**Kick-off: hand-guided tightening workstation**

Our automation team builds stations for the group's own assembly lines and then looks after them. The steering-wheel lines need a bench with a hand-guided electric nutrunner and its own controls. Today the bolt is tightened with a hand-held tool, which strains wrists and leaves no record. We expect to build about 20 a year.

**The work**
- A steering wheel of 290 mm outside diameter, with a 28 mm rim, a 106 mm hub and three 30 mm spokes. Its loose stub shaft projects below the hub, 34 mm in diameter and 14 mm long.
- One M10 x 1.25 x 25 flange bolt with a 12 mm hexagon. Later wheels may have it up to 100 mm off centre.
- One wheel every 30 s. The operator may lean on it with 100 N, and it may sink 2 mm at most.

**Tightening**
- 55 Nm peak, 18 Nm continuous, 700 rpm running free.
- The operator must not have to hold the tightening torque. Guiding the tool should take less than 30 N.
- Torque and angle are shown and recorded for each bolt.

**Place and supply**
- Bolt head 850 to 1,050 mm above the floor. The socket must lift at least 150 mm clear of the hub and park beside the wheel.
- Everything, with the tool anywhere in its travel, stays within 1.6 m width, 1.4 m depth and 2.1 m height. There is an aisle behind.
- Under 150 kg, so that we can re-site it with a pallet truck. The floor may not be drilled.
- Single-phase 230 V, 16 A. There is no compressed air. Indoor, dry.
- Electrical equipment to IEC 60204-1. An emergency stop must take the torque away within 0.5 s.

**Cost**
Aim for 14,000 euros a station in parts and shop time.

Processes and suppliers are open.

## Design

**Where 55 Nm goes**

The torque decides the layout. If two hands hold the tool with grips 282 mm apart, each hand takes 55 / 0.282 = 195 N, and the brief allows 30 N for guiding. So the station itself must hold the torque.

A folding arm with two links is the compact answer. For 710 mm of reach the links would be 355 mm each. But it has two free hinges, and the reaction tries to fold it. With the arm straight, no side force at the socket can balance both hinges at once. I choose an arm that slides in and out and swings about one column. That leaves one free hinge, and a side force at the socket balances it: 55 / 0.526 = 105 N at the central bolt, or 129 N at the nearest off-centre bolt. The wheel's seat has to hold that.

Driving the arm's three movements would need three more motors and drives, and guarding around them. The 14,000 euro aim rules that out, so only the spindle is powered.

**The arm**

Two hollow hardened rods, 25 mm thick and 150 mm apart, carry the tool. Each runs in two self-aligning ball bushes with centres 88 mm apart. The socket works about 290 mm below the rods' middle, so the 105 N also tries to roll the tool: 105 x 0.29 / 0.15 = about 200 N sideways on each rod. The bar at the tool end keeps the rods parallel, so each bends into an S over 0.47 m, with 200 x 0.47 / 2 = 47 Nm at the bushes. That is 47 / 0.088 = 535 N, plus the direct load: about 0.8 kN on the worst bush, against a static rating of 2.18 kN. At the bar the tightening torque adds about 24 Nm, so the rod sees 71 Nm / 1,243 mm³ = 57 MPa there.

The sleeve turns and slides on a 30 mm column, in two rotary ball bushes with centres 244 mm apart. At full reach the overhung weight puts about 75 Nm on the column. With the foot alone, all of it would go into the worktop, so a head under the canopy holds the top end too.

The two arm blocks are milled and clamp on the sleeve, lined up by keys. The upper one sits partly over a column bush, so its M6 pinch screws get only 3 Nm, with threadlocker.

The spindle travels from 360 to 712 mm from the column. Off-centre bolts need 426 to 626 mm. The swing is about 44 degrees, between a soft strip on the left post and rubber-tipped fingers that meet the rear post.

**Carrying 16 kg without air**

Carriage, arm and nutrunner weigh about 16.4 kg. A counterweight would double the mass that the operator starts and stops, and there is no air for a pneumatic balancer. I hang a bought 14 to 18 kg spring balancer under the canopy. Above the roof, at 1,880 mm, balancer and hook would pass the 2.1 m limit. Its rope hangs plumb when the arm is parked, so a released arm drifts home with a few newtons.

**The spindle**

A frameless servo motor gives 1 Nm, and 3.1 Nm peak. Two planetary stages of 4.4 make 19.36:1. At 93 per cent efficiency that is 18 Nm and 55.8 Nm, and 700 rpm needs 13,550 rpm from a motor good for 14,000. Full torque comes only at reduced speed, because the drive peaks at 1,500 W. That suits the seating of a bolt. One second at 55 Nm in every 30 s averages 55 x √(1/30) = 10 Nm.

A bought transducer below the gears measures the output torque. Spigots centre the housing joints, and from the ring gear down, diamond dowels back up the screws if these slip. The gear flange and the bearing head hold the dowels on the smallest circle, which would carry the most, so they are 7075 aluminium; the other turned housings are 6061, and the nose is stainless steel.

The output shaft slides 25 mm against a spring, more than the 18 mm that the bolt screws in, so the arm can stand still while the bolt runs in. The spring, of 1.0 mm wire, pushes with 3 N at rest and 19 N fully in, at 0.63 N/mm. Wire of 1.3 mm would push with up to 59 N, against the 30 N allowed for guiding.

**Holding the wheel**

The stub shaft drops into a plain round pocket in a steel locator, which centres it. A spoke takes the torque against an acetal stop 95 mm out: 55 / 0.095 = 580 N. The locator takes the counterforce and the tool's side force, 685 N in all, or 685 / (34 x 3) = 7 MPa on the shaft's 3 mm land. Tapers on the stops help the wheel drop in. The acetal nest passes the torque through two 8 mm dowels to the worktop. The column stands on the same plate, so the force loop closes there and not through the floor.

The nest sits on a lobe whose centre lies 255 mm in front of the frame, where the operator can stand close. With 10 mm aluminium plate, 100 N on the hub bends the lobe by about 0.3 mm, and tilt at the rail adds 0.4 mm, because the plate bends behind it too. Both grow as the cube of the thickness falls, so 6 mm plate would sink 0.7 x (10 / 6)³ = 3.2 mm and fail.

**Bench and cabinet**

The frame takes 16.1 m of 45 mm slot profile at 2.1 kg/m, or 34 kg. Welded 40 x 40 x 3 steel tube would weigh 55 kg and bring the station to about 162 kg. Tube of 2 mm would weigh 38 kg and make it 145 kg, but it needs a welding fixture and paint, and the slots already give us a fixing anywhere. Every rail is sawn, tapped at its ends and held by M8 bolts whose heads sit in the next slot.

The 600 mm cabinet cannot go below: only 535 mm is free between the rails. It stands on the right of the worktop with the middle of its screen 1,240 mm above the floor, in folded and welded steel sheet. Twenty a year pays for drilling jigs, but not for castings or moulds. The one special tool is a simple die for the buffer strip.

The rod tails sweep up to 270 mm behind the worktop at chest height, and paint on the aisle would stop nobody. So a fixed guard encloses the sweep, at least 25 mm clear of the rods. It is folded from 1.5 mm aluminium sheet, with lid and floor welded in, weighs 6 kg and is bolted to the flanks of the rear posts.

Mains passes the door isolator, then a 16 A breaker with a 30 mA trip. The other way round, the breaker would stay live with the isolator off. The emergency stop brakes the drive, and 0.1 s later a safety relay removes its torque and opens the contactor. Motor, data and switch cables leave the cabinet roof, pass a clip under the canopy and hang in a loop to the tool. Earth reaches the motor housing on its own screw.

**Building and servicing it**

Frame, worktop, nest and column come first. The carriage is lowered over the column, the rods go in, and the bar sets them parallel before the blocks are tightened. The nose drops into the holder, and the nutrunner, built on the bench, is set on top and bolted from below. Cabinet, canopy, balancer and rear guard follow, then cables and tests. The socket comes off with one pin, and the nose cap unscrews to free the output shaft and its spring.

**Check against the brief**

- Speed: met by calculation, 700 rpm. Torque: not shown, as 55.8 Nm peak and 18 Nm continuous rest on an assumed efficiency, with next to no margin. The gearbox's losses must be measured, and a stronger motor fitted if they are higher.
- One wheel in 30 s: met for the motor, 10 Nm average against 18. The handling time is to be tested.
- Torque kept off the hands: met by the layout. Guiding under 30 N: to be tested for moving the arm, also with the output's spring held in. The thinner wire and the coils' slightly larger mean diameter cut the spring's share to 59 x (1.0 / 1.3)⁴ x (10.2 / 10.5)³ = 19 N; whether the 3 N left at rest still seats the socket has to be tried.
- Bolts up to 100 mm off centre: met for the arm, which needs 17 to 39 of its 44 degrees of swing there. The nest has a pocket only in its middle, so such wheels need their own nest, still to be drawn.
- Leaning with 100 N: to be tested. The hub sinks about 0.7 mm, but the rim's front edge, 145 mm further out, comes close to 2 mm before the foot bars bend. A sum with the bars must show whether the lobe needs a rib underneath.
- Bolt height: met, its seat is at 942 mm. Lift over the hub: met, 178 mm.
- Parking: met, the socket stands about 110 mm clear of the rim. The right handle's end still overhangs the rim by a centimetre, 300 mm above it.
- Space: met, 1.40 m wide, 1.29 m deep and 1.89 m high with the arm anywhere.
- Mass: about 141 kg by estimate without the foot bars, to be weighed with them. A pallet truck needs blocks on its forks, because the low rails are 235 mm up. No floor anchors: met, but standing firm without them is missed.
- Supply: met, 1,600 W at 230 V is 7 A, and no air is used.
- Recording and stopping time: to be tested.
- IEC 60204-1: missed on colours. The reset button may not be red, and is blue. The emergency stop's head is red, but at 42 mm it hides its yellow holder, 30 mm wide, and the door around it is grey. A 60 mm yellow disc must replace the holder, with the button 10 mm further right to clear the green one. The rest is to be tested.
- Cost: not costed; parts and shop hours must be priced before release. The unpowered arm, sawn profile and bought balancer serve it.

One weak spot must still be cured. The bench stands loose, and I estimate that 150 N on the canopy starts to tip it with the arm pulled out. The feet must move outward on bars, front and rear: each 100 mm adds 141 x 9.81 x 0.1 / 1.88 = 74 N. The push that the bench must bear and the length of the bars have to be worked out, with 8 kg left for them. So has their stiffness, because they also bend when the operator leans on the wheel. The model below still lacks these bars and the emergency stop's yellow disc, and needs both before release.

The cabinet door has a key but no interlock. With the isolator off, the inlet's shrouded terminals and the isolator's own finger-safe ones stay live, so pull the mains plug before working inside, and let the drive's 320 V link discharge. The door needs a warning label for this, which isn't in the model yet.

design.py (build123d, millimetres) builds the pieces and their assembly, and ends with product, the parts list, where each made piece names the folder of its shop programs. Its other words: bodies: what moves as one, the first standing still; joins: how the copies of a body hold; joints: a tree, each at 0 in the pose drawn; stops: copies that meet at the end of a range; couples: gears, screws, belts and cables; springs: their two ends; cables: drawn only; order: each copy with the way it comes from, and how far; show: about six seconds of the product at work; carries: the load of its use; yearly: how many are made in a year; spec: the ratings, loads, sizes and flows of such a product; drives: what moves each axis; tools: tool points with their payload; tolerances: datums, sizes and fits that matter, by piece. Part 1 of 4:

FILE: design.py
"""Hand-guided tightening workstation: bench, torque reaction arm, nutrunner, spring balancer and control cabinet."""

from itertools import accumulate
from math import acos, asin, atan2, cos, degrees, hypot, pi, radians, sin, sqrt, tan

from build123d import *


# ---- Standard sizes
PITCH = {2.5: 0.45, 3: 0.5, 4: 0.7, 5: 0.8, 6: 1, 8: 1.25, 10: 1.5, 12: 1.75}
CLEAR = {2.5: 2.7, 3: 3.4, 4: 4.5, 5: 5.5, 6: 6.6, 8: 9, 10: 11, 12: 13}
CORE = {2.5: 2.05, 3: 2.5, 4: 3.3, 5: 4.2, 6: 5, 8: 6.8, 10: 8.5, 12: 10.2}
SPOT = {3: 6, 4: 8, 5: 9, 6: 11, 8: 15}  # counterbores
CAP_HEAD = {2.5: (4.5, 2), 3: (5.5, 2.5), 4: (7, 3), 5: (8.5, 4), 6: (10, 5), 8: (13, 6), 10: (16, 8)}  # head, key
BUTTON_HEAD = {4: (7.6, 2.2, 2.5), 5: (9.5, 2.75, 3), 6: (10.5, 3.3, 4), 8: (14, 4.4, 5)}  # head, height, key
NUT = {4: (7, 3.2), 6: (10, 5.2), 8: (13, 6.8), 12: (18, 10.8)}  # flats, height
WASHER = {6: (6.4, 12, 1.6)}
LOCK_WASHER = {3: (3.2, 6, 0.4), 4: (4.3, 8, 0.5), 5: (5.3, 10, 0.6), 6: (6.4, 11, 0.7), 8: (8.4, 15, 0.8), 10: (10.5, 18, 0.9)}  # DIN 6798 A
SINK = 2.24  # ISO 10642 head over thread size
EDGE = 0.5  # lead-in chamfers
JOURNAL_GRIP, SEAT_PLAY, GLUE_GAP = 0.005, 0.01, 0.05  # ball bearings on k5 journals and in H6 seats, bonded seats
DOWEL_GRIP, BUSH_GRIP = 0.03, 0.05  # m6 dowels in undersize holes, the bronze bush
DOWEL_D, DOWEL_L, DOWEL_DEEP = 5, 12, 7  # the dowels that carry the reaction torque
DOWEL_HEAD, DOWEL_WAIST = 4.95, 4.2  # their diamond heads, over the lands and across the relief
DOWEL_POSITION = 0.04  # the zone in which their holes lie, from the spigot

# ---- Bench: 45 x 45 slot 8 profile
P = 45
SLOT, LIP, CAVITY = 8.2, 3.5, 20  # inside of the profile
SLOT_DEPTH, WEB, PROFILE_R = 14, 2, 3  # inside of the profile
ACCESS, HEAD_ACCESS, END_TAP, FOOT_TAP = 6.5, 14, 22, 45  # holes for the key and for the post screw's head
WIDTH, DEPTH = 1050, 480
LONG, SHORT = WIDTH - 2 * P, DEPTH - 2 * P
LEG_X, FRONT_Y, REAR_Y, MID_Y = (WIDTH - P) / 2, P / 2, DEPTH - P / 2, 100 + P / 2
LEG_Z, TOP, TOP_T = 70, 870, 10
LOW_Z, BEARER_Z, CANOPY_Z = 235 + P / 2, TOP - TOP_T - P / 2, TOP + LONG + P / 2
ROOF_Z, ROOF_T = CANOPY_Z + P / 2, 5
HANGER_BAR_X = -350
TOP_W, OVERHANG, CORNER_R = 1100, 20, 10
TOP_EDGE = 0.5  # the worktop's edges are broken above and below
LOBE_R, LOBE_Y, THROAT_R = 190, -255, 80
LOBE_X = LOBE_R - TOP_W / 2
TOP_SCREWS = [(x, y) for y in (FRONT_Y, REAR_Y) for x in (-450, -150, 150, 450)]
ROOF_SCREWS = [(x, y) for y in (FRONT_Y, REAR_Y) for x in (-440, 0, 440)]
FASCIA_W, FASCIA_H, FASCIA_Z = 1070, 68, 1825
FASCIA_RETURN, FASCIA_PITCH = 15, 168
GUARD_Z, GUARD_H, GUARD_DEEP, GUARD_R = 1105, 440, 320, 4.5  # encloses the sweep of the rods' tails behind the posts
GUARD_LIP, GUARD_STEP, GUARD_FREE = 40, (38, 10), 23  # on the posts' flanks, out round the tails on the left, clear of the cabinet
SHEET, DOOR_T, BEND_R = 1.5, 2, 1.5
STRIP_R, STRIP_RISE = 10, 4  # the buffer strip on the left mid post, which the arm parks against
STRIP_HOLLOW, STRIP_FOOT, STRIP_PLAY = 8, (14, 3), 0.2  # inside of the strip and its foot in the slot

# ---- Nest and steering wheel
NEST_R, NEST_W, NEST_H, NEST_BACK = 178, 250, 50, 25
TONGUE_W, TONGUE_END, NEST_FILLET = 70, 155, 12
RIM_R, RIM_D, RIM_SEAT, GROOVE_W = 131, 28, 4, 20
NEST_SCREWS = [(-85, -10), (85, -10), (-60, -90), (60, -90)]
NEST_DOWELS = [(0, -60), (0, 60)]
SPOKE_W, STOP_D, STOP_H = 30, 24, 22
STOP_PIN, STOP_DEEP, STOP_SPOT = 16, 8, 8
STOPS = [(side * (SPOKE_W / 2 + STOP_D / 2 + 0.5), -95) for side in (-1, 1)]
LOCATOR_SEAT, LOCATOR_DEEP, LOCATOR_D = 44, 12, 80
LOCATOR_T, LOCATOR_DRAIN, LOCATOR_PCD = 5, 12, 62
STEM_D, STEM_DEEP, STEM_LAND, STEM_PLAY = 34, 14, 3, 0.2  # the stub shaft that the wheel is bolted to
STEM_HEX, STEM_HEX_H = 22, 10  # its tapered hexagon in the wheel's hub
LEAD_ANGLE, STOP_LEAD = 15, 8  # tapers that let the work drop home and lift off
HUB_D, HUB_H, HUB_FLOOR = 106, 33, 17
BOLT_FLATS, BOLT_FLANGE, BOLT_PITCH, BOLT_TURNS = 12, 2, 1.25, 2  # the wheel's bolt
HUB_Z = TOP + NEST_H + LOCATOR_T
BOLT_Z = HUB_Z + HUB_FLOOR + BOLT_TURNS * BOLT_PITCH

# ---- Column
COLUMN_X, COLUMN_Y, COLUMN_D, COLUMN_L = -326, 270, 30, 900
FOOT_W, FOOT_H, FOOT_PITCH = 120, 30, 96
FOOT_SPOT, FOOT_ENTRY = 9, 24
COLLAR_Z, COLLAR_D, COLLAR_W = 1030, 45, 16
BUFFER_T, BUFFER_D, BUFFER_PLAY = 6, 42, 0.5
COLLAR_GROOVE_D, COLLAR_GROOVE_W = 26, 8.2  # takes the tip of the collar's screw
HEAD_D, HEAD_Z, HEAD_FIT = 70, 1636, 60
HEAD_RELIEF, HEAD_PCD, HEAD_SET_SCREWS = 34, 52, (15, 45)
PLATE_T, PLATE_W, PLATE_L, PLATE_PITCH = 12, 84, 100, 80  # under the canopy
PLATE_Z = CANOPY_Z - P / 2 - PLATE_T

# ---- Carriage. The arm's own frame: x along the rods toward the tool, y to the operator's right
PARKED = 26  # degrees left of straight ahead
SLEEVE_D, SLEEVE_BORE, SLEEVE_L, SLEEVE_Z = 50, 40, 316, 1165
BUSH_D, BUSH_L, SLEEVE_RIM = 45, 64, 2.15  # slide-rotary bushes SRE30
CLIP_T, CLIP_GROOVE, CLIP_DEEP = 1.75, 1.85, 1.25  # grooves for DIN 472 in bores of 40 and 45
ROD_D, ROD_BORE, ROD_L = 25, 16.5, 800
ROD_Y, ROD_Z, ROD_PITCH = -47, 1260, 150
ROD_BUSH_D, ROD_BUSH_L = 40, 58  # self-aligning ball bushings, ISO 10285
BUSH_SPACER_L, BUSH_SPACER_BORE = 30, 32
STOP_WASHER_BORE, STOP_WASHER_T = 28, 2  # DIN 988 washers that keep the rod's buffer off the rear bushes' wipers
BLOCK_H, RING_D, BARREL_W = 54, 64, 52
BARREL_RIM, BLOCK_ROUND, BLOCK_FILLET = 6, 5, 11
BARREL_FRONT = RING_D / 2
BARREL_REAR = BARREL_FRONT - 2 * (ROD_BUSH_L + BARREL_RIM) - BUSH_SPACER_L - STOP_WASHER_T
SLEEVE_LAND = 52  # its shoulders set the blocks at the rods' pitch
FEATHER_W, FEATHER_L, FEATHER_DEEP, FEATHER_PLAY = 5, 20, 3, 0.02  # DIN 6885 keys that line the blocks up
FEATHER_ZS = (ROD_Z + FEATHER_L / 2 + 4, ROD_Z + ROD_PITCH - FEATHER_L / 2 - 4)
EAR_END, EAR_SIDE, SLIT = -72, 15, 2
BLOCK_PINCH = [(-38, z) for z in (-14, 14)]  # M6 at 3 Nm, with threadlocker: more would pinch the upper column bush
FINGER_D, FINGER_L, FINGER_DEEP = 16, 120, 34  # the swing's stop fingers, behind the blocks
FINGER_Y, FINGER_BOSS = -80, (42, 30)
BUMPER_D, BUMPER_DEEP, BUMPER_END, BUMPER_GRIP = 28, 22, 10, 0.3  # rubber tips of the stops
ANCHOR_SCREWS = [(x, -11) for x in (-47, -63)]
ANCHOR_X, ANCHOR_L, ANCHOR_W, ANCHOR_H = -60, 42, 34, 44
ROPE_AT, FORK_W, FORK_DEEP = (-66, 4), 16, 30  # the hook's fork
ANCHOR_PIN_Z, ANCHOR_GRIP = 33, ANCHOR_H - FORK_DEEP  # the hook's fork
ANCHOR_Z = ROD_Z + ROD_PITCH + BLOCK_H / 2
ROD_BUFFER_D, ROD_BUFFER_T, PLUG_THREAD = 32, 8, 18
PLUG_L, PLUG_T = 21, 4

# ---- Tool end
TOOL_X = 377
BAR_REAR, BAR_T, BAR_W = 297, 40, 56  # behind the nutrunner
BAR_END, REBATE = 27, 15  # behind the nutrunner
HOLDER_Z, HOLDER_H, HOLDER_W = 1251, 50, 58
HOLDER_NOSE, HOLDER_R = 30, 6
HOLDER_REAR = BAR_REAR + BAR_T - REBATE
FLANGE_Z = HOLDER_Z + HOLDER_H
HOLDER_SCREWS = [(y, 1288) for y in (-15, 15)]
BAR_PINCH = (-19.5, ROD_PITCH + 19.5)
HANDLE_X, HANDLE_Z, LEFT_ROOT, RIGHT_ROOT = 335, 1272, 75, 85
HANDLE_D, HANDLE_BORE, HANDLE_L, HANDLE_GUARD = 36, 28, 122, 44
HANDLE_END, HANDLE_FLANGE, HANDLE_FLOOR = 48, 7, 12
SPACER_D, PILOT_D, PILOT_L = 40, 20, 3
BOX_REAR, BOX_FRONT, BOX_T = -20, 61, 34  # from the handle's axis
BOX_H, BOX_R, COVER_T = 58, 3, 4
BOX_POCKET, BOX_WALL, BOX_END = 40, 4, 8  # inside of the switch box
BOX_DOWEL, BOX_BUTTON_X, COVER_PITCH = (13, -14), 46, 50  # inside of the switch box
REACH_STOP_L, REACH_STOP_Z = 253, -16  # behind the right handle
REACH_STUD, REACH_STUD_L, TOMMY_HOLE = 10, 14, (5, 25)
ROD_FRONTS = (HOLDER_REAR, BAR_REAR + BAR_T)

# ---- Nutrunner, from the holder's face up
BEARING_HEAD_D, BEARING_HEAD_H, FLANGE_PCD, PILOT = 58, 25, 49, 24
SENSOR_D, SENSOR_H, SENSOR_PCD = 46, 34, 36
HEAD_SHOULDER, DATA_PORT = 5, 10
NECK_D, NECK_H, GEAR_D, GEAR_FLANGE_T = 48, 19, 76, 9
GEAR_PCD, GEAR_PILOT, SPIGOT_H = 66, 58, 1.5
RING_H, SHIELD_T, SHIELD_SPIGOT = 36, 8, 3
MOTOR_D, MOTOR_L, MOTOR_FLANGE = 66, 141, 14
MOTOR_PCD, MOTOR_NECK = 59, 52
STATOR_D, STATOR_L, STATOR_BORE = 56, 90, 30  # frameless motor
END_TURNS, STATOR_AT = 12, 20  # frameless motor
REAR_SHIELD_T, CAP_D, CAP_BORE, CAP_H = 10, 50, 43, 40
CAP_TOP, CAP_PORT, CAP_FLAT, CAP_SPOT = 4, 23, 24, 21
SHAFT_D, JOURNAL_D, SUN_SEAT, SUN_FLAT = 14, 10, 8, 3.2  # rotor shaft
MAGNET_D, MAGNET_H, MAGNET_CUP_D, MAGNET_CUP_H = 6, 3, 9, 4.5  # magnetised across its diameter
BOARD_D, BOARD_W, BOARD_T, BOARD_PITCH = 42, 24, 1.6, 35  # angle sensor
CAP_SCREW_R, CAP_SCREW_ANGLE, LEAD_HOLE, LEAD_HOLE_AT = 18, 55, 6, (-3, -17)
BOARD_SOCKET = (0, -7.5)
LEDGE_AT, LEDGE_T, LEDGE_BORE = 124, 7, 40  # the motor housing's ledge for the earth screw
EARTH_R, EARTH_ANGLE, EARTH_HOLE = 22.8, -66, 4.5
TAG_T, TAG_TAIL, TAG_H, PLUG_NUT = 0.8, 5.5, 8, (16, 19, 3)
WAVE_SPRING, WAVES = (20, 25.5, 0.3), 3  # preloads the rotor's bearings
WAVE_ROOM, WAVE_SQUEEZE = 2, 0.15
MODULE, SUN, PLANET = 1, 15, 18  # both gear stages
RING, BACKLASH = 51, 0.1  # both gear stages
ORBIT, STAGE = MODULE * (SUN + PLANET) / 2, 1 + RING / SUN
PLANET_PIN, CARRIER_D, FACE_1, FACE_2 = 8, 46, 10, 15
HEX, HEX_PLAY = 12, 0.2  # drive hexagons
NOSE_D, NOSE_L, NOSE_FLANGE = 35, 82, 40
NOSE_FLANGE_T, NOSE_NIP, NOSE_THREAD = 4, 0.04, 28
NIP_BAND = 0.012  # plus or minus, on each face of the nose's flange and of the recess that nips it
NEEDLE_D, NEEDLE_SEAT, NEEDLE_FREE = 26, 25.98, 26.03  # HK2012 in an N6 seat
NEEDLE_L, NEEDLE_AT = 12, 28  # HK2012 in an N6 seat
GUIDE_D, GUIDE_L, GUIDE_FLANGE_T = 19, 11, 1
SEAL_D, SEAL_W, SEAL_GRIP = 25, 4, 0.2
NOSE_CAP_H, NOSE_CAP_SPIGOT, SEAL_WASHER_T = 19, 10, 2
DRIVE_D, STROKE, ENGAGED = 20, 25, 18  # sprung output
OUTPUT_D, OUTPUT_COLLAR, OUTPUT_COLLAR_T, OUTPUT_PLAY = 17, 22, 3, 0.04
SQUARE, SQUARE_L, PIN_D = 12.7, 15, 4  # ISO 1174 half-inch drive
SOCKET_D, SOCKET_NOSE, SOCKET_L = 25, 18, 41
SOCKET_NOSE_L, SOCKET_DEEP, SOCKET_Z = 16, 10, 1046
SOCKET_MOUTH = 15.2  # countersunk to find the bolt's head
SPRING_D, SPRING_WIRE, SPRING_COILS, SPRING_PRELOAD = 11.5, 1.0, 14, 5
SENSOR_Z = FLANGE_Z + BEARING_HEAD_H
NECK_Z = SENSOR_Z + SENSOR_H
RING_Z = NECK_Z + NECK_H + GEAR_FLANGE_T
SHIELD_Z = RING_Z + RING_H
MOTOR_Z = SHIELD_Z + SHIELD_T
REAR_SHIELD_Z = MOTOR_Z + MOTOR_L
CAP_Z = REAR_SHIELD_Z + REAR_SHIELD_T
STAGE_2_Z, STAGE_1_Z = RING_Z + 3, RING_Z + 24
NOSE_Z = FLANGE_Z - NOSE_L
NOSE_CAP_Z = NOSE_Z - SEAL_WASHER_T - NOSE_CAP_H
GUIDE_Z = NOSE_CAP_Z + 16  # under the guide bush's flange
DRIVE_Z = GUIDE_Z + GUIDE_FLANGE_T + OUTPUT_COLLAR_T + STROKE
SQUARE_Z = SOCKET_Z + SOCKET_L - SQUARE_L
SPRING_Z, STUB_Z = DRIVE_Z + ENGAGED, SENSOR_Z - 14
BEARINGS = {"6000": (10, 26, 8), "6902": (15, 28, 7), "6804": (20, 32, 7), "6002": (15, 32, 9)}

# ---- Balancer: its own z is the drum's axis, its y is up
CASE_R, CASE_RIM, CASE_CONE = 105, 35, 70
CASE_TIP, CASE_WALL = 50, 4
BALANCER_Z, BALANCER_TURN, ROPE_R, ROPE_PLANE = 1710, -35, 77, 14
ROPE_D, GUIDE_DROP, HOOK_X = 4, 76, -62
WORM_Z, WORM_Y, MAIN_SHAFT = 86, -17, 15
COVER_LUGS = [(112 * cos(radians(a)), 112 * sin(radians(a))) for a in (30, 150, 270)]
TETHER_EYE, TETHER_X = (58, 100, -18), -175
HOOK_R, HOOK_WIRE = 16, 9
HANGER_T, HANGER_H, HANGER_L, HANGER_REACH = 5, 42, 75, 50
HANGER_EYE, HANGER_EYE_Z, HANGER_SCREWS = 16, 6, (34, 60)
ROPE_HOOK_L, ROPE_COLLAR_H, ROPE_BUFFER_H, ROPE_BUFFER_D = 50, 10, 14, 30
ROPE_WINDOW, ROPE_LEAN = (22, 40), (3, 10)  # the guide's opening, set off the way that the swing leans the rope

# ---- Cabinet
CAB, CAB_X, CAB_Z = 600, 177, 880
DOOR_Y, BODY_Y, CAB_BACK = 100, 122, 500
CAB_D, OPENING, CAB_LIP = CAB_BACK - BODY_Y, 540, 14.5
DOOR, DOOR_FLANGE, GASKET_W, GASKET_T = 596, 16, 14, 8
CAB_MID = CAB_Z + CAB / 2
CAB_BOLTS, CAB_SPACER_D = [(x, y) for y in (50, 290) for x in (-282, 282)], 30
HINGE_X, HINGE_Y, HINGE_ZS = CAB_X + 289, DOOR_Y + 11, (CAB_Z + 90, CAB_Z + 510)  # concealed hinges
LUG_T, LUG_R, LUG_PLAY = 8, 5.5, 0.5
HINGE_PIN, HINGE_PLAY = 5, 0.1
PANEL_AT, BEZEL, SCREEN = (-7, 54), (425, 325), (304, 228)
PANEL_BODY, PANEL_DEEP = (384, 284), 55
PANEL_STUDS = [(x, y) for y in (-153, 153) for x in (-170, 0, 170)]
SCREEN_BEVEL = 7
DEVICE_HOLE, BUTTON_ROW = 22.5, -198  # IEC 60947-5-1
NOTCH_W, NOTCH_ACROSS, LATCH_FLATS = 3.2, 24.3, 20.1  # key notch of IEC 60947-5-1, and the flats of a 22 mm latch
THIN_NUT = (22, 27, 5)
ROCKER_AT, ROCKER = (-137, BUTTON_ROW), (16, 26)
RESET_AT, GREEN_AT, STOP_AT = (-105, BUTTON_ROW), (-74, BUTTON_ROW), (-35, BUTTON_ROW)
KEY_AT, ISOLATOR_AT = (-35, -243), (147, BUTTON_ROW)
LATCHES = [(-243, y) for y in (-216, 216)]
LIGHT_AT, ENTRY_AT = (205, 78), (-228, 78)
LIGHT_D, LIGHT_STEM, LIGHT_TIER = 50, 83, 58
FAN_AT, VENT_AT, FAN_CUT, GRILLE = (100, 140), (140, 480), 125, 150
INLET_AT, EARTH_STUD_AT, DOOR_STUD_AT = (220, 42), (150, 60), (235, -255)
LOOM_CLAMPS, LOOM_DEEP, LOOM_WINDOW = [(190, -122), (190, BUTTON_ROW)], 36, (40, 9)  # for the door's 24 V and mains wires
CORD_ON_DOOR, CORD_ON_PLATE, CORD_THIMBLE = (150, -252), (-150, -245), (6.4, 16, 4)  # the door's check cord
STANDOFFS, STANDOFF_L = [(x, y) for y in (-245, 245) for x in (-250, 250)], 16
BACKPLATE, BACKPLATE_T = (530, 520), 3
BACKPLATE_Y = CAB_BACK - STANDOFF_L - BACKPLATE_T
RAIL_X, RAIL_L, RAIL_H = -112, 280, 7.5  # EN 60715 TH35
RAIL_YS, DUCT_YS, RAIL_PITCH = (170, -90), (40, -200), 256  # EN 60715 TH35
DUCT_W, DUCT_H, DUCT_PITCH = 40, 60, 15
CONTROLLER, CONTROLLER_AT, CONTROLLER_PITCH = (201, 280, 128), (150, 74), (160, 300)
EARTH_BAR_AT, EARTH_BAR_PITCH = (140, -200), 110
# Rail devices (rail, place from the rail's middle, width, height, depth)
SUPPLY = (0, -90, 60, 120, 105)
PLC = (0, 15, 120, 100, 72)
BREAKER = (1, -112, 36, 85, 68)
FILTER = (1, -66, 45, 100, 68)
CONTACTOR = (1, -16, 45, 78, 86)
TERMINALS = (1, 66, 72, 60, 42)
RELAY = (1, 120, 22.5, 100, 112)

X, Y, Z = Vector(1, 0, 0), Vector(0, 1, 0), Vector(0, 0, 1)
UP, DOWN = (Align.CENTER, Align.CENTER, Align.MIN), (Align.CENTER, Align.CENTER, Align.MAX)
COLUMN = Pos(COLUMN_X, COLUMN_Y)
ARM = COLUMN * Rot(0, 0, -90 - PARKED)
RODS = ARM * Pos(0, ROD_Y)
TOOL = RODS * Pos(TOOL_X)
ROPE = (ARM * Pos(*ROPE_AT)).position
BALANCER = Pos(ROPE.X, ROPE.Y, BALANCER_Z) * Rot(0, 0, 90 + BALANCER_TURN) * Rot(90, 0, 0) * Pos(ROPE_R, 0, -ROPE_PLANE)
HOOK = (BALANCER * Pos(HOOK_X)).position
HANGER_EYE_X = round(HOOK.X - HANGER_BAR_X - P / 2, 1)

# ---- Tool cables: motor, transducer, thumb switches
MOTOR_CABLE, DATA_CABLE, SWITCH_CABLE = 13, 7, 5
ENTRY_HOLES = [(6, 0, MOTOR_CABLE), (-8, -4, DATA_CABLE), (-6, 7, SWITCH_CABLE)]
CONTROLLER_PORTS = (110, 70, 35)
CLIP_X, CLIP_Y, COUPLING_AT, COUPLING_L = 25, 125, (-287, 75, 1590), 105


# ---------------------------------------------------------------- features that many pieces share
def on(point, outward=Z):
    """A place on a face, with its z pointing out of the face."""
    way = Vector(outward)
    return Location(Plane(Vector(point), x_dir=Y if abs(way.X) > 0.9 else X - way * way.X, z_dir=way))


def circle_of(diameter, count, start=0):
    return [(diameter / 2 * cos(radians(start + k * 360 / count)), diameter / 2 * sin(radians(start + k * 360 / count))) for k in range(count)]


def hole(d, depth):
    Cylinder(d / 2, depth, align=DOWN, mode=Mode.SUBTRACT)


def tapped_hole(size, depth):
    """A blind thread, drilled three pitches deeper."""
    hole(size, depth)
    hole(CORE[size], depth + 3 * PITCH[size])


def screw_hole(size, depth, sunk=0):
    hole(CLEAR[size], depth)
    if sunk:
        hole(SPOT[size], sunk)


def lead_in(d, edge=EDGE):
    Cone(d / 2 - EDGE, d / 2 + edge, edge + EDGE, align=DOWN, mode=Mode.SUBTRACT)


def countersunk_hole(size, depth):
    hole(CLEAR[size], depth)
    lead_in(CLEAR[size], (SINK * size - CLEAR[size]) / 2)


def outline(points):
    face = Face(Wire.make_polygon([Vector(p) for p in points]))
    return face if face.normal_at().Z > 0 else -face


def hexagon(flats):
    return outline(circle_of(flats / cos(radians(30)), 6))


def half_section(outside, inside=(), edge=EDGE, start=0):
    """Half of a turned piece from its steps (diameter, length), listed from z = start upward. Edges are chamfered, but for those of grooves."""
    def side(steps, inner):
        levels, points = list(accumulate((length for _, length in steps), initial=start)), []
        for k, (d, length) in enumerate(steps):
            sunk = 0 < k < len(steps) - 1 and length < 4 and all((d - steps[j][0]) * inner > 0 for j in (k - 1, k + 1))
            points += [(d / 2, levels[k], sunk), (d / 2, levels[k + 1], sunk)]
        return points

    rim = side(outside, -1)
    rim += side(inside or [(0, rim[-1][1] - start)], 1)[::-1]
    points = []
    for before, here, after in zip(rim[-1:] + rim, rim, rim[1:] + rim[:1]):
        a, b = Vector(before[:2]) - Vector(here[:2]), Vector(after[:2]) - Vector(here[:2])
        cut = min(edge, 0.4 * a.length, 0.4 * b.length)
        if b.cross(a).Z > 0 and here[0] and cut >= 0.3 and not (before[2] or after[2]):
            points += [Vector(here[:2]) + a.normalized() * cut, Vector(here[:2]) + b.normalized() * cut]
        else:
            points.append(Vector(here[:2]))
    return lathe_section(*points)


def lathe_section(*points):
    """Half of a round piece from its points (radius, z)."""
    return Plane.XZ * outline(points)


def sheet_section(points, thickness=SHEET, radius=BEND_R):
    """The section of a bent sheet about its middle line."""
    with BuildSketch(mode=Mode.PRIVATE) as section:
        with BuildLine():
            FilletPolyline(*points, radius=radius + thickness / 2)
        trace(line_width=thickness)
    return section.sketch


def filled(plan, corner):
    """How much of the turn round a corner lies inside the sketch."""
    face = plan.face()
    return sum(face.is_inside(Vector(corner) + Vector(p) * 0.1) for p in circle_of(2, 24, 7)) / 24


def convex(plan):
    return [corner for corner in plan.vertices() if filled(plan, corner) < 0.45]


def concave(plan):
    return [corner for corner in plan.vertices() if filled(plan, corner) > 0.55]


# ---------------------------------------------------------------- standard parts
def key_socket(flats, top, depth):
    extrude(Plane.XY.offset(top) * hexagon(flats), -depth, mode=Mode.SUBTRACT)


def shank(size, length):
    tip = min(0.6, 0.12 * size)
    return [(0, -length), (size / 2 - tip, -length), (size / 2, tip - length)]


def make_cap_screw(size, length):
    head, key = CAP_HEAD[size]
    with BuildPart() as screw:
        revolve(lathe_section(*shank(size, length), (size / 2, 0), (head / 2, 0), (head / 2, 0.9 * size), (head / 2 - 0.1 * size, size), (0, size)))
        key_socket(key, size, 0.55 * size)
    return screw.part


def make_button_screw(size, length):
    head, height, key = BUTTON_HEAD[size]
    with BuildPart() as screw:
        with BuildSketch(Plane.XZ):
            with BuildLine():
                Polyline((0.22 * head, height), (0, height), *shank(size, length), (size / 2, 0), (head / 2, 0), (head / 2, 0.15 * height))
                ThreePointArc((head / 2, 0.15 * height), (0.38 * head, 0.68 * height), (0.22 * head, height))
            make_face()
        revolve()
        key_socket(key, height, 0.6 * height)
    return screw.part


def make_countersunk_screw(size, length):
    with BuildPart() as screw:
        revolve(lathe_section(*shank(size, length), (size / 2, (1 - SINK) * size / 2), (SINK * size / 2, 0), (0, 0)))
        key_socket(BUTTON_HEAD[size][2], 0, 0.4 * size)
    return screw.part


def make_set_screw(size, length):
    with BuildPart() as screw:
        revolve(lathe_section(*shank(size, length), (size / 2, 0), (0, 0)))
        key_socket(size / 2, 0, 0.45 * size)
    return screw.part


def make_nut(size, flats=None, height=None):
    flats, height = (flats, height) if flats else NUT[size]
    with BuildPart() as nut:
        extrude(hexagon(flats), height)
        revolve(lathe_section((size / 2, 0), (flats / 2, 0), (0.6 * flats, 0.06 * flats), (0.6 * flats, height - 0.06 * flats), (flats / 2, height),
                              (size / 2, height)), mode=Mode.INTERSECT)
    return nut.part


def make_ring(bore, outside, width, edge=0):
    """Washers, pins, seals, bushes and the like."""
    with BuildPart() as ring:
        revolve(half_section([(outside, width)], [(bore, width)], edge))
    return ring.part


def make_stepped(outside, inside=(), start=0, edge=0):
    with BuildPart() as piece:
        revolve(half_section(outside, inside, edge, start))
    return piece.part


def make_bearing(name):
    """Inner and outer ring."""
    bore, outside, width = BEARINGS[name]
    race = bore + 0.32 * (outside - bore)
    return make_ring(bore, race, width), make_ring(race + 0.6, outside, width, 0.3)


def make_circlip(inside, outside, thickness):
    with BuildPart() as clip:
        revolve(half_section([(outside, thickness)], [(inside, thickness)], 0), revolution_arc=335)
    return clip.part


def make_slot_nut(size):
    """z = 0 is the face of the profile, x runs along its slot."""
    with BuildPart() as nut:
        with Locations((0, 0, -LIP)):
            Box(20, 16, 6.5, align=DOWN)
            Box(20, SLOT - 0.4, 1.5, align=UP)
        hole(size, SLOT_DEPTH)
    return nut.part


def make_stop_nut():
    """M8, with a nylon insert."""
    with BuildPart() as nut:
        add(make_nut(8))
        revolve(lathe_section((4, NUT[8][1]), (6.1, NUT[8][1]), (5.2, 9.2), (4, 9.2)))
    return nut.part


def make_set_collar():
    """DIN 705 A30."""
    with BuildPart() as collar:
        revolve(half_section([(COLLAR_D, COLLAR_W)], [(COLUMN_D + 0.03, COLLAR_W)], 1))
        with Locations(on((COLLAR_D / 2, 0, COLLAR_W / 2), X)):
            hole(8, COLLAR_D / 2)
    return collar.part


def make_diamond_pin():
    """The round shank lies below z = 0. The head bears on two lands along y, and is relieved at 60 degrees along x."""
    with BuildPart() as pin:
        revolve(half_section([(DOWEL_D, DOWEL_L / 2), (DOWEL_HEAD, DOWEL_L / 2)], start=-DOWEL_L / 2))
        with BuildSketch():
            Circle(DOWEL_D)
            tip = DOWEL_WAIST / 2 * tan(radians(60))
            Polygon((DOWEL_WAIST / 2, 0), (0, tip), (-DOWEL_WAIST / 2, 0), (0, -tip), mode=Mode.SUBTRACT)
        extrude(amount=DOWEL_L / 2, mode=Mode.SUBTRACT)
    return pin.part


def make_feather_key():
    """DIN 6885 A, lying along x on z = 0."""
    with BuildPart() as key:
        with BuildSketch():
            SlotOverall(FEATHER_L, FEATHER_W)
        extrude(amount=FEATHER_W)
    return key.part


def make_bumper():
    """A push-on rubber tip; z = 0 is the end of the pin that it sits on."""
    with BuildPart() as bumper:
        with BuildSketch(Plane.XZ):
            with Locations((0, -BUMPER_DEEP)):
                Rectangle(BUMPER_D / 2, BUMPER_DEEP + BUMPER_END - BUMPER_D / 2, align=(Align.MIN, Align.MIN))
            with Locations((0, BUMPER_END - BUMPER_D / 2)):
                Circle(BUMPER_D / 2)
            Rectangle(BUMPER_D, 4 * BUMPER_D, align=(Align.MAX, Align.CENTER), mode=Mode.SUBTRACT)
        revolve()
        hole(FINGER_D - BUMPER_GRIP, BUMPER_DEEP)
    return bumper.part


def make_wave_spring():
    """One open turn, standing on z = 0."""
    inside, outside, thickness = WAVE_SPRING
    swell = (WAVE_ROOM - thickness) / 2 + WAVE_SQUEEZE
    with BuildPart() as spring:
        for angle in range(10, 360, 10):
            with BuildSketch(Plane.XZ.rotated((0, 0, angle))):
                with Locations(((inside + outside) / 4, WAVE_ROOM / 2 + swell * sin(radians(WAVES * angle)))):
                    Rectangle((outside - inside) / 2, thickness)
        loft()
    return spring.part


# ---------------------------------------------------------------- bench
def profile_section():
    half, floor = P / 2, P / 2 - SLOT_DEPTH
    knee = CAVITY / 2 + WEB
    slot = [(SLOT / 2, half), (SLOT / 2, half - LIP), (CAVITY / 2, half - LIP), (CAVITY / 2, knee), (floor - WEB, floor)]
    with BuildSketch(mode=Mode.PRIVATE) as section:
        RectangleRounded(P, P, PROFILE_R)
        with PolarLocations(0, 4):
            Polygon(*slot, *[(-x, y) for x, y in slot[::-1]], align=None, mode=Mode.SUBTRACT)
        with GridLocations(half + knee - WEB, half + knee - WEB, 2, 2):
            RectangleRounded(half - knee - WEB, half - knee - WEB, 1, mode=Mode.SUBTRACT)
        Circle(CORE[8] / 2, mode=Mode.SUBTRACT)
    return section.sketch


def post_holes(*levels):
    return [(way, z - LEG_Z, ACCESS) for z in levels for way in "XY"]


# Cut list: length, threads in the core at the start and the end, cross holes (direction, place, diameter)
CUTS = {
    "Front leg": (TOP - TOP_T - LEG_Z, (12, None), post_holes(LOW_Z, BEARER_Z)),
    "Rear post": (ROOF_Z - LEG_Z, (12, None), post_holes(LOW_Z, BEARER_Z, CANOPY_Z)),
    "Mid post": (LONG, (8, 8), []),
    "Low rail": (LONG, (8, 8), []),
    "Bearer rail": (LONG, (8, 8), [("Y", LONG / 2 + COLUMN_X, ACCESS)]),
    "Canopy rail": (LONG, (8, 8), [("Y", LONG / 2 + HANGER_BAR_X, ACCESS)]),
    "Cross rail": (SHORT, (8, 8), []),
    "Side bearer": (SHORT, (8, 8), [("Y", MID_Y - P, HEAD_ACCESS)]),
    "Canopy arm": (SHORT + P, (None, 8), [("X", FRONT_Y, ACCESS), ("Y", MID_Y, ACCESS)]),
}


def cut_profile(length, threads, cross_holes):
    with BuildPart() as profile:
        extrude(profile_section(), length)
        for size, end in zip(threads, (on((0, 0, 0), -Z), on((0, 0, length)))):
            if size:
                with Locations(end):
                    tapped_hole(size, END_TAP if size == 8 else FOOT_TAP)
        for name, z, d in cross_holes:
            way = {"X": X, "Y": Y}[name]
            with Locations(on(way * P / 2 + Z * z, way)):
                hole(d, P)
    return profile.part


def make_front_leg():
    return cut_profile(*CUTS["Front leg"])


def make_rear_post():
    return cut_profile(*CUTS["Rear post"])


def make_mid_post():
    return cut_profile(*CUTS["Mid post"])


def make_low_rail():
    return cut_profile(*CUTS["Low rail"])


def make_bearer_rail():
    return cut_profile(*CUTS["Bearer rail"])


def make_canopy_rail():
    return cut_profile(*CUTS["Canopy rail"])


def make_cross_rail():
    return cut_profile(*CUTS["Cross rail"])


def make_side_bearer():
    return cut_profile(*CUTS["Side bearer"])


def make_canopy_arm():
    return cut_profile(*CUTS["Canopy arm"])


def buffer_strip_section():
    """x = 0 is the face of the post."""
    width, thickness = STRIP_FOOT
    with BuildSketch(mode=Mode.PRIVATE) as section:
        with Locations((STRIP_RISE, 0)):
            Circle(STRIP_R)
        Rectangle(2 * STRIP_R, 2 * STRIP_R, align=(Align.MAX, Align.CENTER), mode=Mode.SUBTRACT)
        Rectangle(STRIP_RISE, 2 * STRIP_R, align=(Align.MIN, Align.CENTER))
        Rectangle(LIP + thickness, SLOT - 2 * STRIP_PLAY, align=(Align.MAX, Align.CENTER))
        with Locations((-LIP - STRIP_PLAY, 0)):
            Rectangle(thickness, width, align=(Align.MAX, Align.CENTER))
        with Locations(((STRIP_RISE + STRIP_R) / 2, 0)):
            Circle(STRIP_HOLLOW / 2, mode=Mode.SUBTRACT)
    return section.sketch


def make_swing_buffer():
    with BuildPart() as strip:
        extrude(buffer_strip_section(), LONG)
    return strip.part


def make_foot_pad():
    with BuildPart() as pad:
        revolve(lathe_section((0, 0), (40, 0), (40, 6), (36, 10), (14, 20), (6, 20), (6, 10), (0, 10)))
    return pad.part


def make_foot_stem():
    with BuildPart() as stem:
        Cylinder(6, 90, align=UP)
        extrude(Plane.XY.offset(10) * hexagon(17), 9)
    return stem.part


FOOT_BOLTS = [(sx * FOOT_PITCH / 2, sy * FOOT_PITCH / 2) for sy in (-1, 1) for sx in (-1, 1)]


def worktop_plan():
    with BuildSketch(mode=Mode.PRIVATE) as plan:
        with BuildLine():
            Polyline((LOBE_X + LOBE_R, LOBE_Y), (LOBE_X + LOBE_R, -OVERHANG), (TOP_W / 2, -OVERHANG), (TOP_W / 2, DEPTH + OVERHANG),
                     (-TOP_W / 2, DEPTH + OVERHANG), (-TOP_W / 2, LOBE_Y))
            ThreePointArc((-TOP_W / 2, LOBE_Y), (LOBE_X, LOBE_Y - LOBE_R), (LOBE_X + LOBE_R, LOBE_Y))
        make_face()
        fillet(convex(plan), CORNER_R)
        fillet(concave(plan), THROAT_R)
        with Locations((-LEG_X, REAR_Y + P / 2), (LEG_X, REAR_Y + P / 2)):
            RectangleRounded(P + 1, 2 * P + 1, 2, mode=Mode.SUBTRACT)
    return plan.sketch


def make_worktop():
    with BuildPart() as top:
        extrude(worktop_plan(), TOP_T)
        chamfer(top.edges().filter_by(Plane.XY), TOP_EDGE)
        with Locations((0, 0, TOP_T)):
            with Locations(*TOP_SCREWS):
                countersunk_hole(8, TOP_T)
            with Locations((-LEG_X, MID_Y), (LEG_X, MID_Y)):
                screw_hole(8, TOP_T)
            with Locations(COLUMN), Locations(*FOOT_BOLTS):
                screw_hole(8, TOP_T)
            with Locations((CAB_X, BODY_Y)), Locations(*CAB_BOLTS):
                screw_hole(6, TOP_T)
            with Locations((LOBE_X, LOBE_Y)):
                with Locations(*NEST_SCREWS):
                    screw_hole(8, TOP_T)
                with Locations(*NEST_DOWELS):
                    hole(8 - DOWEL_GRIP, TOP_T)
    return top.part


def make_roof_pane():
    with BuildPart() as pane:
        with BuildSketch():
            with Locations((0, DEPTH / 2)):
                RectangleRounded(WIDTH - 4, DEPTH - 4, 5)
            with Locations(*ROOF_SCREWS):
                Circle(4, mode=Mode.SUBTRACT)
        extrude(amount=ROOF_T)
    return pane.part


def tray(width, height, flange, sides, thickness=SHEET):
    """A sheet with its outer face on z = 0 and flanges bent to -z on these sides (0 is +x, 90 is +y)."""
    zone, middle = thickness + BEND_R, thickness / 2
    with Locations((0, 0, -middle)):
        Box(width - 2 * zone, height - 2 * zone, thickness)
    for angle in sides:
        out, along = (height, width) if angle % 180 else (width, height)
        section = sheet_section([(out / 2 - 2 * zone, -middle), (out / 2 - middle, -middle), (out / 2 - middle, -flange)], thickness)
        extrude(Rot(0, 0, angle) * (Plane.XZ * section), along / 2 - zone - 0.2, both=True)


FASCIA_MID = FASCIA_Z + (FASCIA_H - SHEET - BEND_R) / 2
FASCIA_SCREW_Y = CANOPY_Z - FASCIA_MID


def make_fascia():
    with BuildPart() as fascia:
        tray(FASCIA_W, FASCIA_H + SHEET + BEND_R, FASCIA_RETURN, (0, 90, 180))
        with Locations((0, FASCIA_SCREW_Y)):
            screw_hole(8, SHEET)
            with GridLocations(2 * FASCIA_PITCH, 0, 2, 1):
                screw_hole(5, SHEET)
    return fascia.part


GUARD_BOLTS = [on((side * WIDTH / 2, -P / 2, z), X * side) for side in (-1, 1) for z in (40, GUARD_H - 40)]  # on the posts' flanks


def make_rear_guard():
    """y = 0 is the rear of the posts, z = 0 its underside. Its floor and lid are welded in."""
    flank, back = (WIDTH + SHEET) / 2, GUARD_DEEP - SHEET / 2
    out, step = GUARD_STEP
    left = flank + out
    with BuildPart() as guard:
        extrude(sheet_section([(flank, -GUARD_LIP), (flank, back), (-left, back), (-left, step), (-flank, step), (-flank, -GUARD_LIP)],
                              SHEET, GUARD_R), GUARD_H, dir=Z)
        with BuildSketch(Plane.XY, Plane.XY.offset(GUARD_H - SHEET)):
            with Locations(((flank - left) / 2, (GUARD_FREE + back) / 2)):
                RectangleRounded(flank + left, back - GUARD_FREE, GUARD_R + SHEET / 2)
        extrude(amount=SHEET)
        with Locations(*[place * Pos(0, 0, SHEET) for place in GUARD_BOLTS]):
            screw_hole(8, SHEET)
    return guard.part


# ---------------------------------------------------------------- nest and work
def nest_plan():
    with BuildSketch(mode=Mode.PRIVATE) as plan:
        Circle(NEST_R)
        with Locations((0, NEST_BACK)):
            Rectangle(NEST_W, 2 * NEST_R, align=(Align.CENTER, Align.MAX), mode=Mode.INTERSECT)
        Rectangle(TONGUE_W, TONGUE_END, align=(Align.CENTER, Align.MIN))
        fillet(plan.vertices(), NEST_FILLET)
    return plan.sketch


def rim_groove():
    with BuildSketch(Plane.XY.offset(NEST_H), mode=Mode.PRIVATE) as groove:
        Circle(RIM_R + GROOVE_W / 2)
        Circle(RIM_R - GROOVE_W / 2, mode=Mode.SUBTRACT)
    return groove.sketch


def make_nest():
    with BuildPart() as nest:
        extrude(nest_plan(), NEST_H)
        extrude(rim_groove(), -RIM_SEAT, mode=Mode.SUBTRACT)
        with Locations((0, 0, NEST_H)):
            hole(LOCATOR_SEAT, LOCATOR_DEEP + 3)
            lead_in(LOCATOR_SEAT)
            with Locations(*circle_of(LOCATOR_PCD, 3, 90)):
                tapped_hole(6, 17)
            with Locations(*STOPS):
                hole(STOP_PIN, STOP_DEEP + 0.5)
                lead_in(STOP_PIN)
                tapped_hole(6, STOP_DEEP + 15)
        with Locations(*[on(p, -Z) for p in NEST_SCREWS]):
            tapped_hole(8, 22)
        with Locations(*[on(p, -Z) for p in NEST_DOWELS]):
            hole(8, 16)
            lead_in(8)
    return nest.part


def make_locator():
    """Its round pocket centres the work's stub shaft and takes no torque; z = 0 is the nest's face."""
    inside = [(LOCATOR_DRAIN, LOCATOR_DEEP + LOCATOR_T - STEM_DEEP), (STEM_D + STEM_PLAY, STEM_DEEP)]
    with BuildPart() as locator:
        revolve(half_section([(LOCATOR_SEAT - 0.1, LOCATOR_DEEP), (LOCATOR_D, LOCATOR_T)], inside, start=-LOCATOR_DEEP))
        with Locations((0, 0, LOCATOR_T)), Locations(*circle_of(LOCATOR_PCD, 3, 90)):
            countersunk_hole(6, LOCATOR_T)
    return locator.part


def make_reaction_stop():
    pin, lead = (STOP_PIN - 0.1) / 2, STOP_LEAD * tan(radians(LEAD_ANGLE))
    with BuildPart() as stop:
        revolve(lathe_section((0, -STOP_DEEP), (pin - 1, -STOP_DEEP), (pin, 1 - STOP_DEEP), (pin, 0), (STOP_D / 2, 0), (STOP_D / 2, STOP_H - STOP_LEAD),
                              (STOP_D / 2 - lead, STOP_H), (0, STOP_H)))
        with Locations((0, 0, STOP_H)):
            screw_hole(6, STOP_H + STOP_DEEP, STOP_SPOT)
    return stop.part


def make_stub_shaft():
    """It lies loose in the locator and leaves with the wheel; z = 0 is its shoulder."""
    lead = (STEM_DEEP - STEM_LAND) * tan(radians(LEAD_ANGLE))
    with BuildPart() as shaft:
        revolve(lathe_section((0, -STEM_DEEP), (STEM_D / 2 - lead, -STEM_DEEP), (STEM_D / 2, -STEM_LAND), (STEM_D / 2, 0), (0, 0)))
        extrude(hexagon(STEM_HEX), STEM_HEX_H, taper=LEAD_ANGLE)
        with Locations((0, 0, STEM_HEX_H)):
            hole(10, STEM_HEX_H + STEM_DEEP)
    return shaft.part


def make_steering_wheel():
    """z = 0 is under the hub."""
    rim_z = RIM_D / 2 - RIM_SEAT - LOCATOR_T
    with BuildPart() as wheel:
        with BuildSketch(Plane.XZ):
            with Locations(Pos(RIM_R, rim_z) * Rot(0, 0, 180)):
                Circle(RIM_D / 2)
        revolve()
        Cylinder(HUB_D / 2, HUB_H, align=UP)
        fillet(wheel.edges().sort_by(Axis.Z)[-1], 6)
        with BuildSketch(*[Plane(p, Z.cross(Vector(p)), p) for p in circle_of(HUB_D * 2 / 3, 3, 30)]):
            with Locations((0, rim_z)):
                RectangleRounded(SPOKE_W, 8, 3)
        extrude(amount=RIM_R - HUB_D / 3)
        with Locations((0, 0, HUB_H)):
            hole(34, HUB_H - HUB_FLOOR)
            screw_hole(10, HUB_H)
        extrude(hexagon(STEM_HEX + STEM_PLAY), STEM_HEX_H + EDGE, taper=LEAD_ANGLE, mode=Mode.SUBTRACT)
    return wheel.part


def make_wheel_bolt():
    top, crown = BOLT_FLANGE + SOCKET_DEEP - 2, 0.45 * BOLT_FLATS
    with BuildPart() as bolt:
        revolve(lathe_section(*shank(10, 25), (5, 0), (10, 0), (10, BOLT_FLANGE), (0, BOLT_FLANGE)))
        extrude(Plane.XY.offset(BOLT_FLANGE) * hexagon(BOLT_FLATS - 0.1), top - BOLT_FLANGE)
        revolve(lathe_section((crown, top), (10, top), (10, top - (10 - crown) * tan(radians(30)))), mode=Mode.SUBTRACT)
    return bolt.part


# ---------------------------------------------------------------- column and carriage
def make_column_foot():
    with BuildPart() as foot:
        with BuildSketch():
            RectangleRounded(FOOT_W, FOOT_W, 4)
        extrude(amount=FOOT_H)
        with Locations((0, 0, FOOT_H)):
            hole(COLUMN_D, FOOT_H)
            lead_in(COLUMN_D)
            with Locations(*FOOT_BOLTS):
                screw_hole(8, FOOT_H, FOOT_SPOT)
        with Locations(on((0, -FOOT_W / 2, FOOT_H / 2), -Y)):
            hole(12, FOOT_W / 2)
            hole(CLEAR[12], FOOT_ENTRY)
    return foot.part


COLLAR_GROOVE_Z = COLLAR_Z - TOP + (COLLAR_W - COLLAR_GROOVE_W) / 2


def make_column():
    with BuildPart() as column:
        revolve(half_section([(COLUMN_D, COLLAR_GROOVE_Z), (COLLAR_GROOVE_D, COLLAR_GROOVE_W),
                              (COLUMN_D, COLUMN_L - COLLAR_GROOVE_Z - COLLAR_GROOVE_W)], edge=EDGE))
    return column.part


def make_column_buffer():
    with BuildPart() as buffer:
        with BuildSketch():
            Circle(BUFFER_D / 2)
            Circle((COLUMN_D + BUFFER_PLAY) / 2, mode=Mode.SUBTRACT)
        extrude(amount=BUFFER_T)
    return buffer.part


def make_column_head():
    length = PLATE_Z - HEAD_Z
    with BuildPart() as head:
        revolve(half_section([(HEAD_D, length)], [(COLUMN_D, length)], 1))
        with Locations((0, 0, length)):
            hole(HEAD_RELIEF, length - HEAD_FIT)
            lead_in(HEAD_RELIEF)
        with Locations(*[on((-HEAD_D / 2, 0, z), -X) for z in HEAD_SET_SCREWS]):
            hole(10, HEAD_D / 2)
        with Locations((0, 0, length)), Locations(*circle_of(HEAD_PCD, 4)):
            tapped_hole(6, 15)
    return head.part


PLATE_SCREWS = [(HANGER_BAR_X - COLUMN_X, side * PLATE_PITCH / 2) for side in (-1, 1)]


def make_head_plate():
    with BuildPart() as plate:
        with BuildSketch():
            with Locations((HEAD_D / 2 + 4 - PLATE_W / 2, 0)):
                RectangleRounded(PLATE_W, PLATE_L + 4, 6)
        extrude(amount=PLATE_T)
        with Locations((0, 0, PLATE_T)):
            with Locations(*circle_of(HEAD_PCD, 4)):
                countersunk_hole(6, PLATE_T)
            with Locations(*PLATE_SCREWS):
                screw_hole(8, PLATE_T)
    return plate.part


def make_hanger():
    """x = 0 is the side of the hanger bar, y = 0 the plane of the eye."""
    with BuildPart() as hanger:
        extrude(sheet_section([(HANGER_REACH, 0), (HANGER_T / 2, 0), (HANGER_T / 2, HANGER_L)], HANGER_T, HANGER_T), HANGER_H / 2, both=True)
        with Locations(on((HANGER_EYE_X, HANGER_T / 2, HANGER_EYE_Z), Y)):
            hole(HANGER_EYE, HANGER_T)
        with Locations(*[on((HANGER_T, y, 0), X) for y in HANGER_SCREWS]):
            screw_hole(8, HANGER_T)
    return hanger.part


SLEEVE_FIT, LAND_L = SLEEVE_D - 0.04, ROD_PITCH - BLOCK_H
LAND_AT, FEATHER_FLOOR = ROD_Z + BLOCK_H / 2 - SLEEVE_Z, SLEEVE_D / 2 - FEATHER_DEEP
KEYWAY_W, KEYWAY_TO = FEATHER_W + FEATHER_PLAY, FEATHER_FLOOR + FEATHER_W + 0.3


def make_sleeve():
    seat = [(BUSH_D, SLEEVE_RIM), (BUSH_D + 2 * CLIP_DEEP, CLIP_GROOVE), (BUSH_D, BUSH_L)]
    between = SLEEVE_L - 2 * sum(length for _, length in seat)
    outside = [(SLEEVE_FIT, LAND_AT), (SLEEVE_LAND, LAND_L), (SLEEVE_FIT, SLEEVE_L - LAND_AT - LAND_L)]
    with BuildPart() as sleeve:
        revolve(half_section(outside, [*seat, (SLEEVE_BORE, between), *seat[::-1]], 0.3))
        with BuildSketch(Plane.YZ.offset(FEATHER_FLOOR)):
            with Locations(*[(0, z - SLEEVE_Z) for z in FEATHER_ZS]):
                SlotOverall(FEATHER_L, FEATHER_W, rotation=90)
        extrude(amount=FEATHER_W, mode=Mode.SUBTRACT)
    return sleeve.part


def arm_block_plan():
    with BuildSketch(mode=Mode.PRIVATE) as plan:
        Circle(RING_D / 2)
        with Locations((BARREL_REAR, ROD_Y)):
            Rectangle(BARREL_FRONT - BARREL_REAR, BARREL_W, align=(Align.MIN, Align.CENTER))
        with Locations((EAR_END, EAR_SIDE)):
            Rectangle(-EAR_END, EAR_SIDE - ROD_Y, align=(Align.MIN, Align.MAX))
        Rectangle(BARREL_FRONT, -ROD_Y, align=(Align.MIN, Align.MAX))
        with Locations((BARREL_REAR, FINGER_Y)):
            Rectangle(*FINGER_BOSS, align=(Align.MIN, Align.CENTER))
        fillet(convex(plan), BLOCK_ROUND + 0.5)
        fillet(concave(plan), BLOCK_FILLET)
    return plan.sketch


BARREL_ENDS = [((BARREL_FRONT, ROD_Y, 0), X), ((BARREL_REAR, ROD_Y, 0), -X)]

def make_arm_block():
    with BuildPart() as block:
        extrude(Plane.XY.offset(-BLOCK_H / 2) * arm_block_plan(), BLOCK_H)
        fillet(block.edges().filter_by(Plane.XY), BLOCK_ROUND)
        for way in (Z, -Z):
            with Locations(on(way * BLOCK_H / 2, way)):
                hole(SLEEVE_D, BLOCK_H / 2)
                lead_in(SLEEVE_D, 0.3)
        Box(KEYWAY_TO, KEYWAY_W, BLOCK_H, align=(Align.MIN, Align.CENTER, Align.CENTER), mode=Mode.SUBTRACT)
        with Locations(on((BARREL_REAR, FINGER_Y, 0), -X)):
            hole(FINGER_D + GLUE_GAP, FINGER_DEEP)
            lead_in(FINGER_D + GLUE_GAP)
        for end in BARREL_ENDS:
            with Locations(on(*end)):
                hole(ROD_BUSH_D, (BARREL_FRONT - BARREL_REAR) / 2)
                lead_in(ROD_BUSH_D)
                with Locations((0, 0, CLIP_GROOVE - BARREL_RIM)):
                    hole(ROD_BUSH_D + 2 * CLIP_DEEP, CLIP_GROOVE)
        Box(-EAR_END, SLIT, BLOCK_H, align=(Align.MAX, Align.CENTER, Align.CENTER), mode=Mode.SUBTRACT)
        with Locations(*[on((x, EAR_SIDE + 3, z), Y) for x, z in BLOCK_PINCH]):
            screw_hole(6, EAR_SIDE + 3, 7)
        with Locations(*[on((x, -SLIT / 2, z), Y) for x, z in BLOCK_PINCH]):
            tapped_hole(6, 15)
        with Locations((0, 0, BLOCK_H / 2)), Locations(*ANCHOR_SCREWS):
            tapped_hole(5, 12.5)
    return block.part


def make_bush_spacer():
    with BuildPart() as ring:
        revolve(half_section([(ROD_BUSH_D - 0.1, BUSH_SPACER_L)], [(BUSH_SPACER_BORE, BUSH_SPACER_L)]))
    return ring.part


ANCHOR_BACK = ANCHOR_X - ANCHOR_L / 2


def make_rope_anchor():
    """The pin points at the column, so that the hook leans with the rope as the arm swings."""
    with BuildPart() as anchor:
        with BuildSketch():
            with Locations((ANCHOR_X, 0)):
                RectangleRounded(ANCHOR_L, ANCHOR_W, 2)
        extrude(amount=ANCHOR_H)
        with Locations((ROPE_AT[0], 0, ANCHOR_H)):
            Box(FORK_W, ANCHOR_W, FORK_DEEP, align=DOWN, mode=Mode.SUBTRACT)
        with Locations((0, 0, ANCHOR_H)), Locations(*ANCHOR_SCREWS):
            screw_hole(5, ANCHOR_H, ANCHOR_H - ANCHOR_GRIP)
        with Locations(on((ANCHOR_BACK, ROPE_AT[1], ANCHOR_PIN_Z), -X)):
            hole(6, ANCHOR_L)
            screw_hole(6, ROPE_AT[0] - ANCHOR_BACK)
    return anchor.part


# ---------------------------------------------------------------- rods and tool end
FLANGE_DOWELS, SENSOR_DOWELS, GEAR_DOWELS = circle_of(FLANGE_PCD, 2, 22.5), circle_of(SENSOR_PCD, 2, 45), circle_of(GEAR_PCD, 2)
DOWEL_TIGHT = DOWEL_D - DOWEL_GRIP


def dowel_holes(places, z, outward=Z, d=DOWEL_D):
    """Each dowel's shank is pressed into one piece, and its diamond head slips into the other."""
    with Locations(*[on((*p, z), outward) for p in places]):
        hole(d, DOWEL_DEEP)


def make_rod():
    with BuildPart() as rod:
        revolve(half_section([(ROD_D, ROD_L)], [(PLUG_THREAD, PLUG_L + 3), (ROD_BORE, ROD_L - PLUG_L - 3)]))
    return rod.part


def make_tail_plug():
    with BuildPart() as plug:
        revolve(half_section([(ROD_BUFFER_D, PLUG_T), (PLUG_THREAD - 2.4, 3), (PLUG_THREAD, PLUG_L - 3)], edge=1, start=-PLUG_T))
        with Locations(*[on((*p, -PLUG_T), -Z) for p in circle_of(ROD_D, 2)]):
            hole(3, PLUG_T)  # for a pin spanner
    return plug.part


def make_rod_buffer():
    with BuildPart() as buffer:
        with BuildSketch():
            Circle(ROD_BUFFER_D / 2)
            Circle((ROD_D + BUFFER_PLAY) / 2, mode=Mode.SUBTRACT)
        extrude(amount=ROD_BUFFER_T)
    return buffer.part


BAR_PINCH_X = (BAR_T - REBATE) / 2, BAR_T / 2


def make_rod_bar():
    """The origin is where the lower rod's axis enters the rear face."""
    with BuildPart() as bar:
        with Locations((BAR_T / 2, 0, ROD_PITCH / 2)):
            Box(BAR_T, BAR_W, ROD_PITCH + 2 * BAR_END)
        with Locations((BAR_T, 0, FLANGE_Z - ROD_Z)):
            Box(2 * REBATE, BAR_W, ROD_PITCH, align=DOWN, mode=Mode.SUBTRACT)
        for z, way in ((0, -Z), (ROD_PITCH, Z)):
            with Locations(on((0, 0, z), -X)):
                hole(ROD_D, BAR_T)
                lead_in(ROD_D)
            with Locations(on((BAR_T / 2, 0, z), way)):
                Box(BAR_T, SLIT, BAR_END, align=UP, mode=Mode.SUBTRACT)
        with Locations(*[on((x, -BAR_W / 2, z), -Y) for x, z in zip(BAR_PINCH_X, BAR_PINCH)]):
            hole(6, BAR_W)
            screw_hole(6, BAR_W / 2, 14)
        with Locations(*[on((0, y, z - ROD_Z), -X) for y, z in HOLDER_SCREWS]):
            screw_hole(8, BAR_T)
    return bar.part


HOLDER_BACK, HANDLE_AT = HOLDER_REAR - TOOL_X, (HANDLE_X - TOOL_X, HANDLE_Z - HOLDER_Z)


def tool_holder_plan():
    with BuildSketch(mode=Mode.PRIVATE) as plan:
        with Locations((HOLDER_BACK, 0)):
            Rectangle(HOLDER_NOSE - HOLDER_BACK, HOLDER_W, align=(Align.MIN, Align.CENTER))
        fillet(plan.vertices().group_by(Axis.X)[-1], HOLDER_R)
    return plan.sketch


def make_tool_holder():
    """The origin is on the spindle's axis, in the underside."""
    with BuildPart() as holder:
        extrude(tool_holder_plan(), HOLDER_H)
        with Locations((0, 0, HOLDER_H)):
            hole(NOSE_D, HOLDER_H)
            lead_in(NOSE_D)
        with Locations(*[on(p, -Z) for p in circle_of(FLANGE_PCD, 4, 45)]):
            screw_hole(5, HOLDER_H, 10)
        dowel_holes(FLANGE_DOWELS, HOLDER_H, Z, DOWEL_TIGHT)
        with Locations(*[on((HOLDER_BACK, y, z - HOLDER_Z), -X) for y, z in HOLDER_SCREWS]):
            tapped_hole(8, 18)
        with Locations(on((HANDLE_AT[0], HOLDER_W / 2, HANDLE_AT[1]), Y)):
            hole(10, HOLDER_W)
        with Locations(on((HANDLE_AT[0] + BOX_DOWEL[0], HOLDER_W / 2, HANDLE_AT[1] + BOX_DOWEL[1]), Y)):
            hole(DOWEL_D, 9)
    return holder.part


def switch_pocket():
    with BuildSketch(Plane.YZ.offset(BOX_FRONT), mode=Mode.PRIVATE) as pocket:
        with Locations((BOX_T / 2, 0)):
            RectangleRounded(BOX_T - 2 * BOX_WALL, BOX_H - 2 * BOX_END, 6.5)
    return pocket.sketch


def make_switch_box():
    """The origin is on the handle's axis, in the face that lies on the holder."""
    with BuildPart() as box:
        with BuildSketch(Plane.YZ.offset(BOX_REAR)):
            with Locations((BOX_T / 2, 0)):
                RectangleRounded(BOX_T, BOX_H, BOX_R)
        extrude(amount=BOX_FRONT - BOX_REAR)
        extrude(switch_pocket(), -BOX_POCKET, mode=Mode.SUBTRACT)
        with Locations(on((0, 0, 0), -Y)):
            screw_hole(10, BOX_T)
        with Locations(on((BOX_DOWEL[0], 0, BOX_DOWEL[1]), -Y)):
            hole(DOWEL_D, 9)
        with Locations(*[on((BOX_BUTTON_X, BOX_T / 2, side * BOX_H / 2), Z * side) for side in (1, -1)]):
            hole(12, BOX_END + 3)
        with Locations(*[on((BOX_FRONT, BOX_T / 2, side * COVER_PITCH / 2), X) for side in (-1, 1)]):
            tapped_hole(3, 6)
        with Locations(on((BOX_REAR, BOX_T / 2, REACH_STOP_Z), -X)):
            tapped_hole(REACH_STUD, REACH_STUD_L + 3)
    return box.part
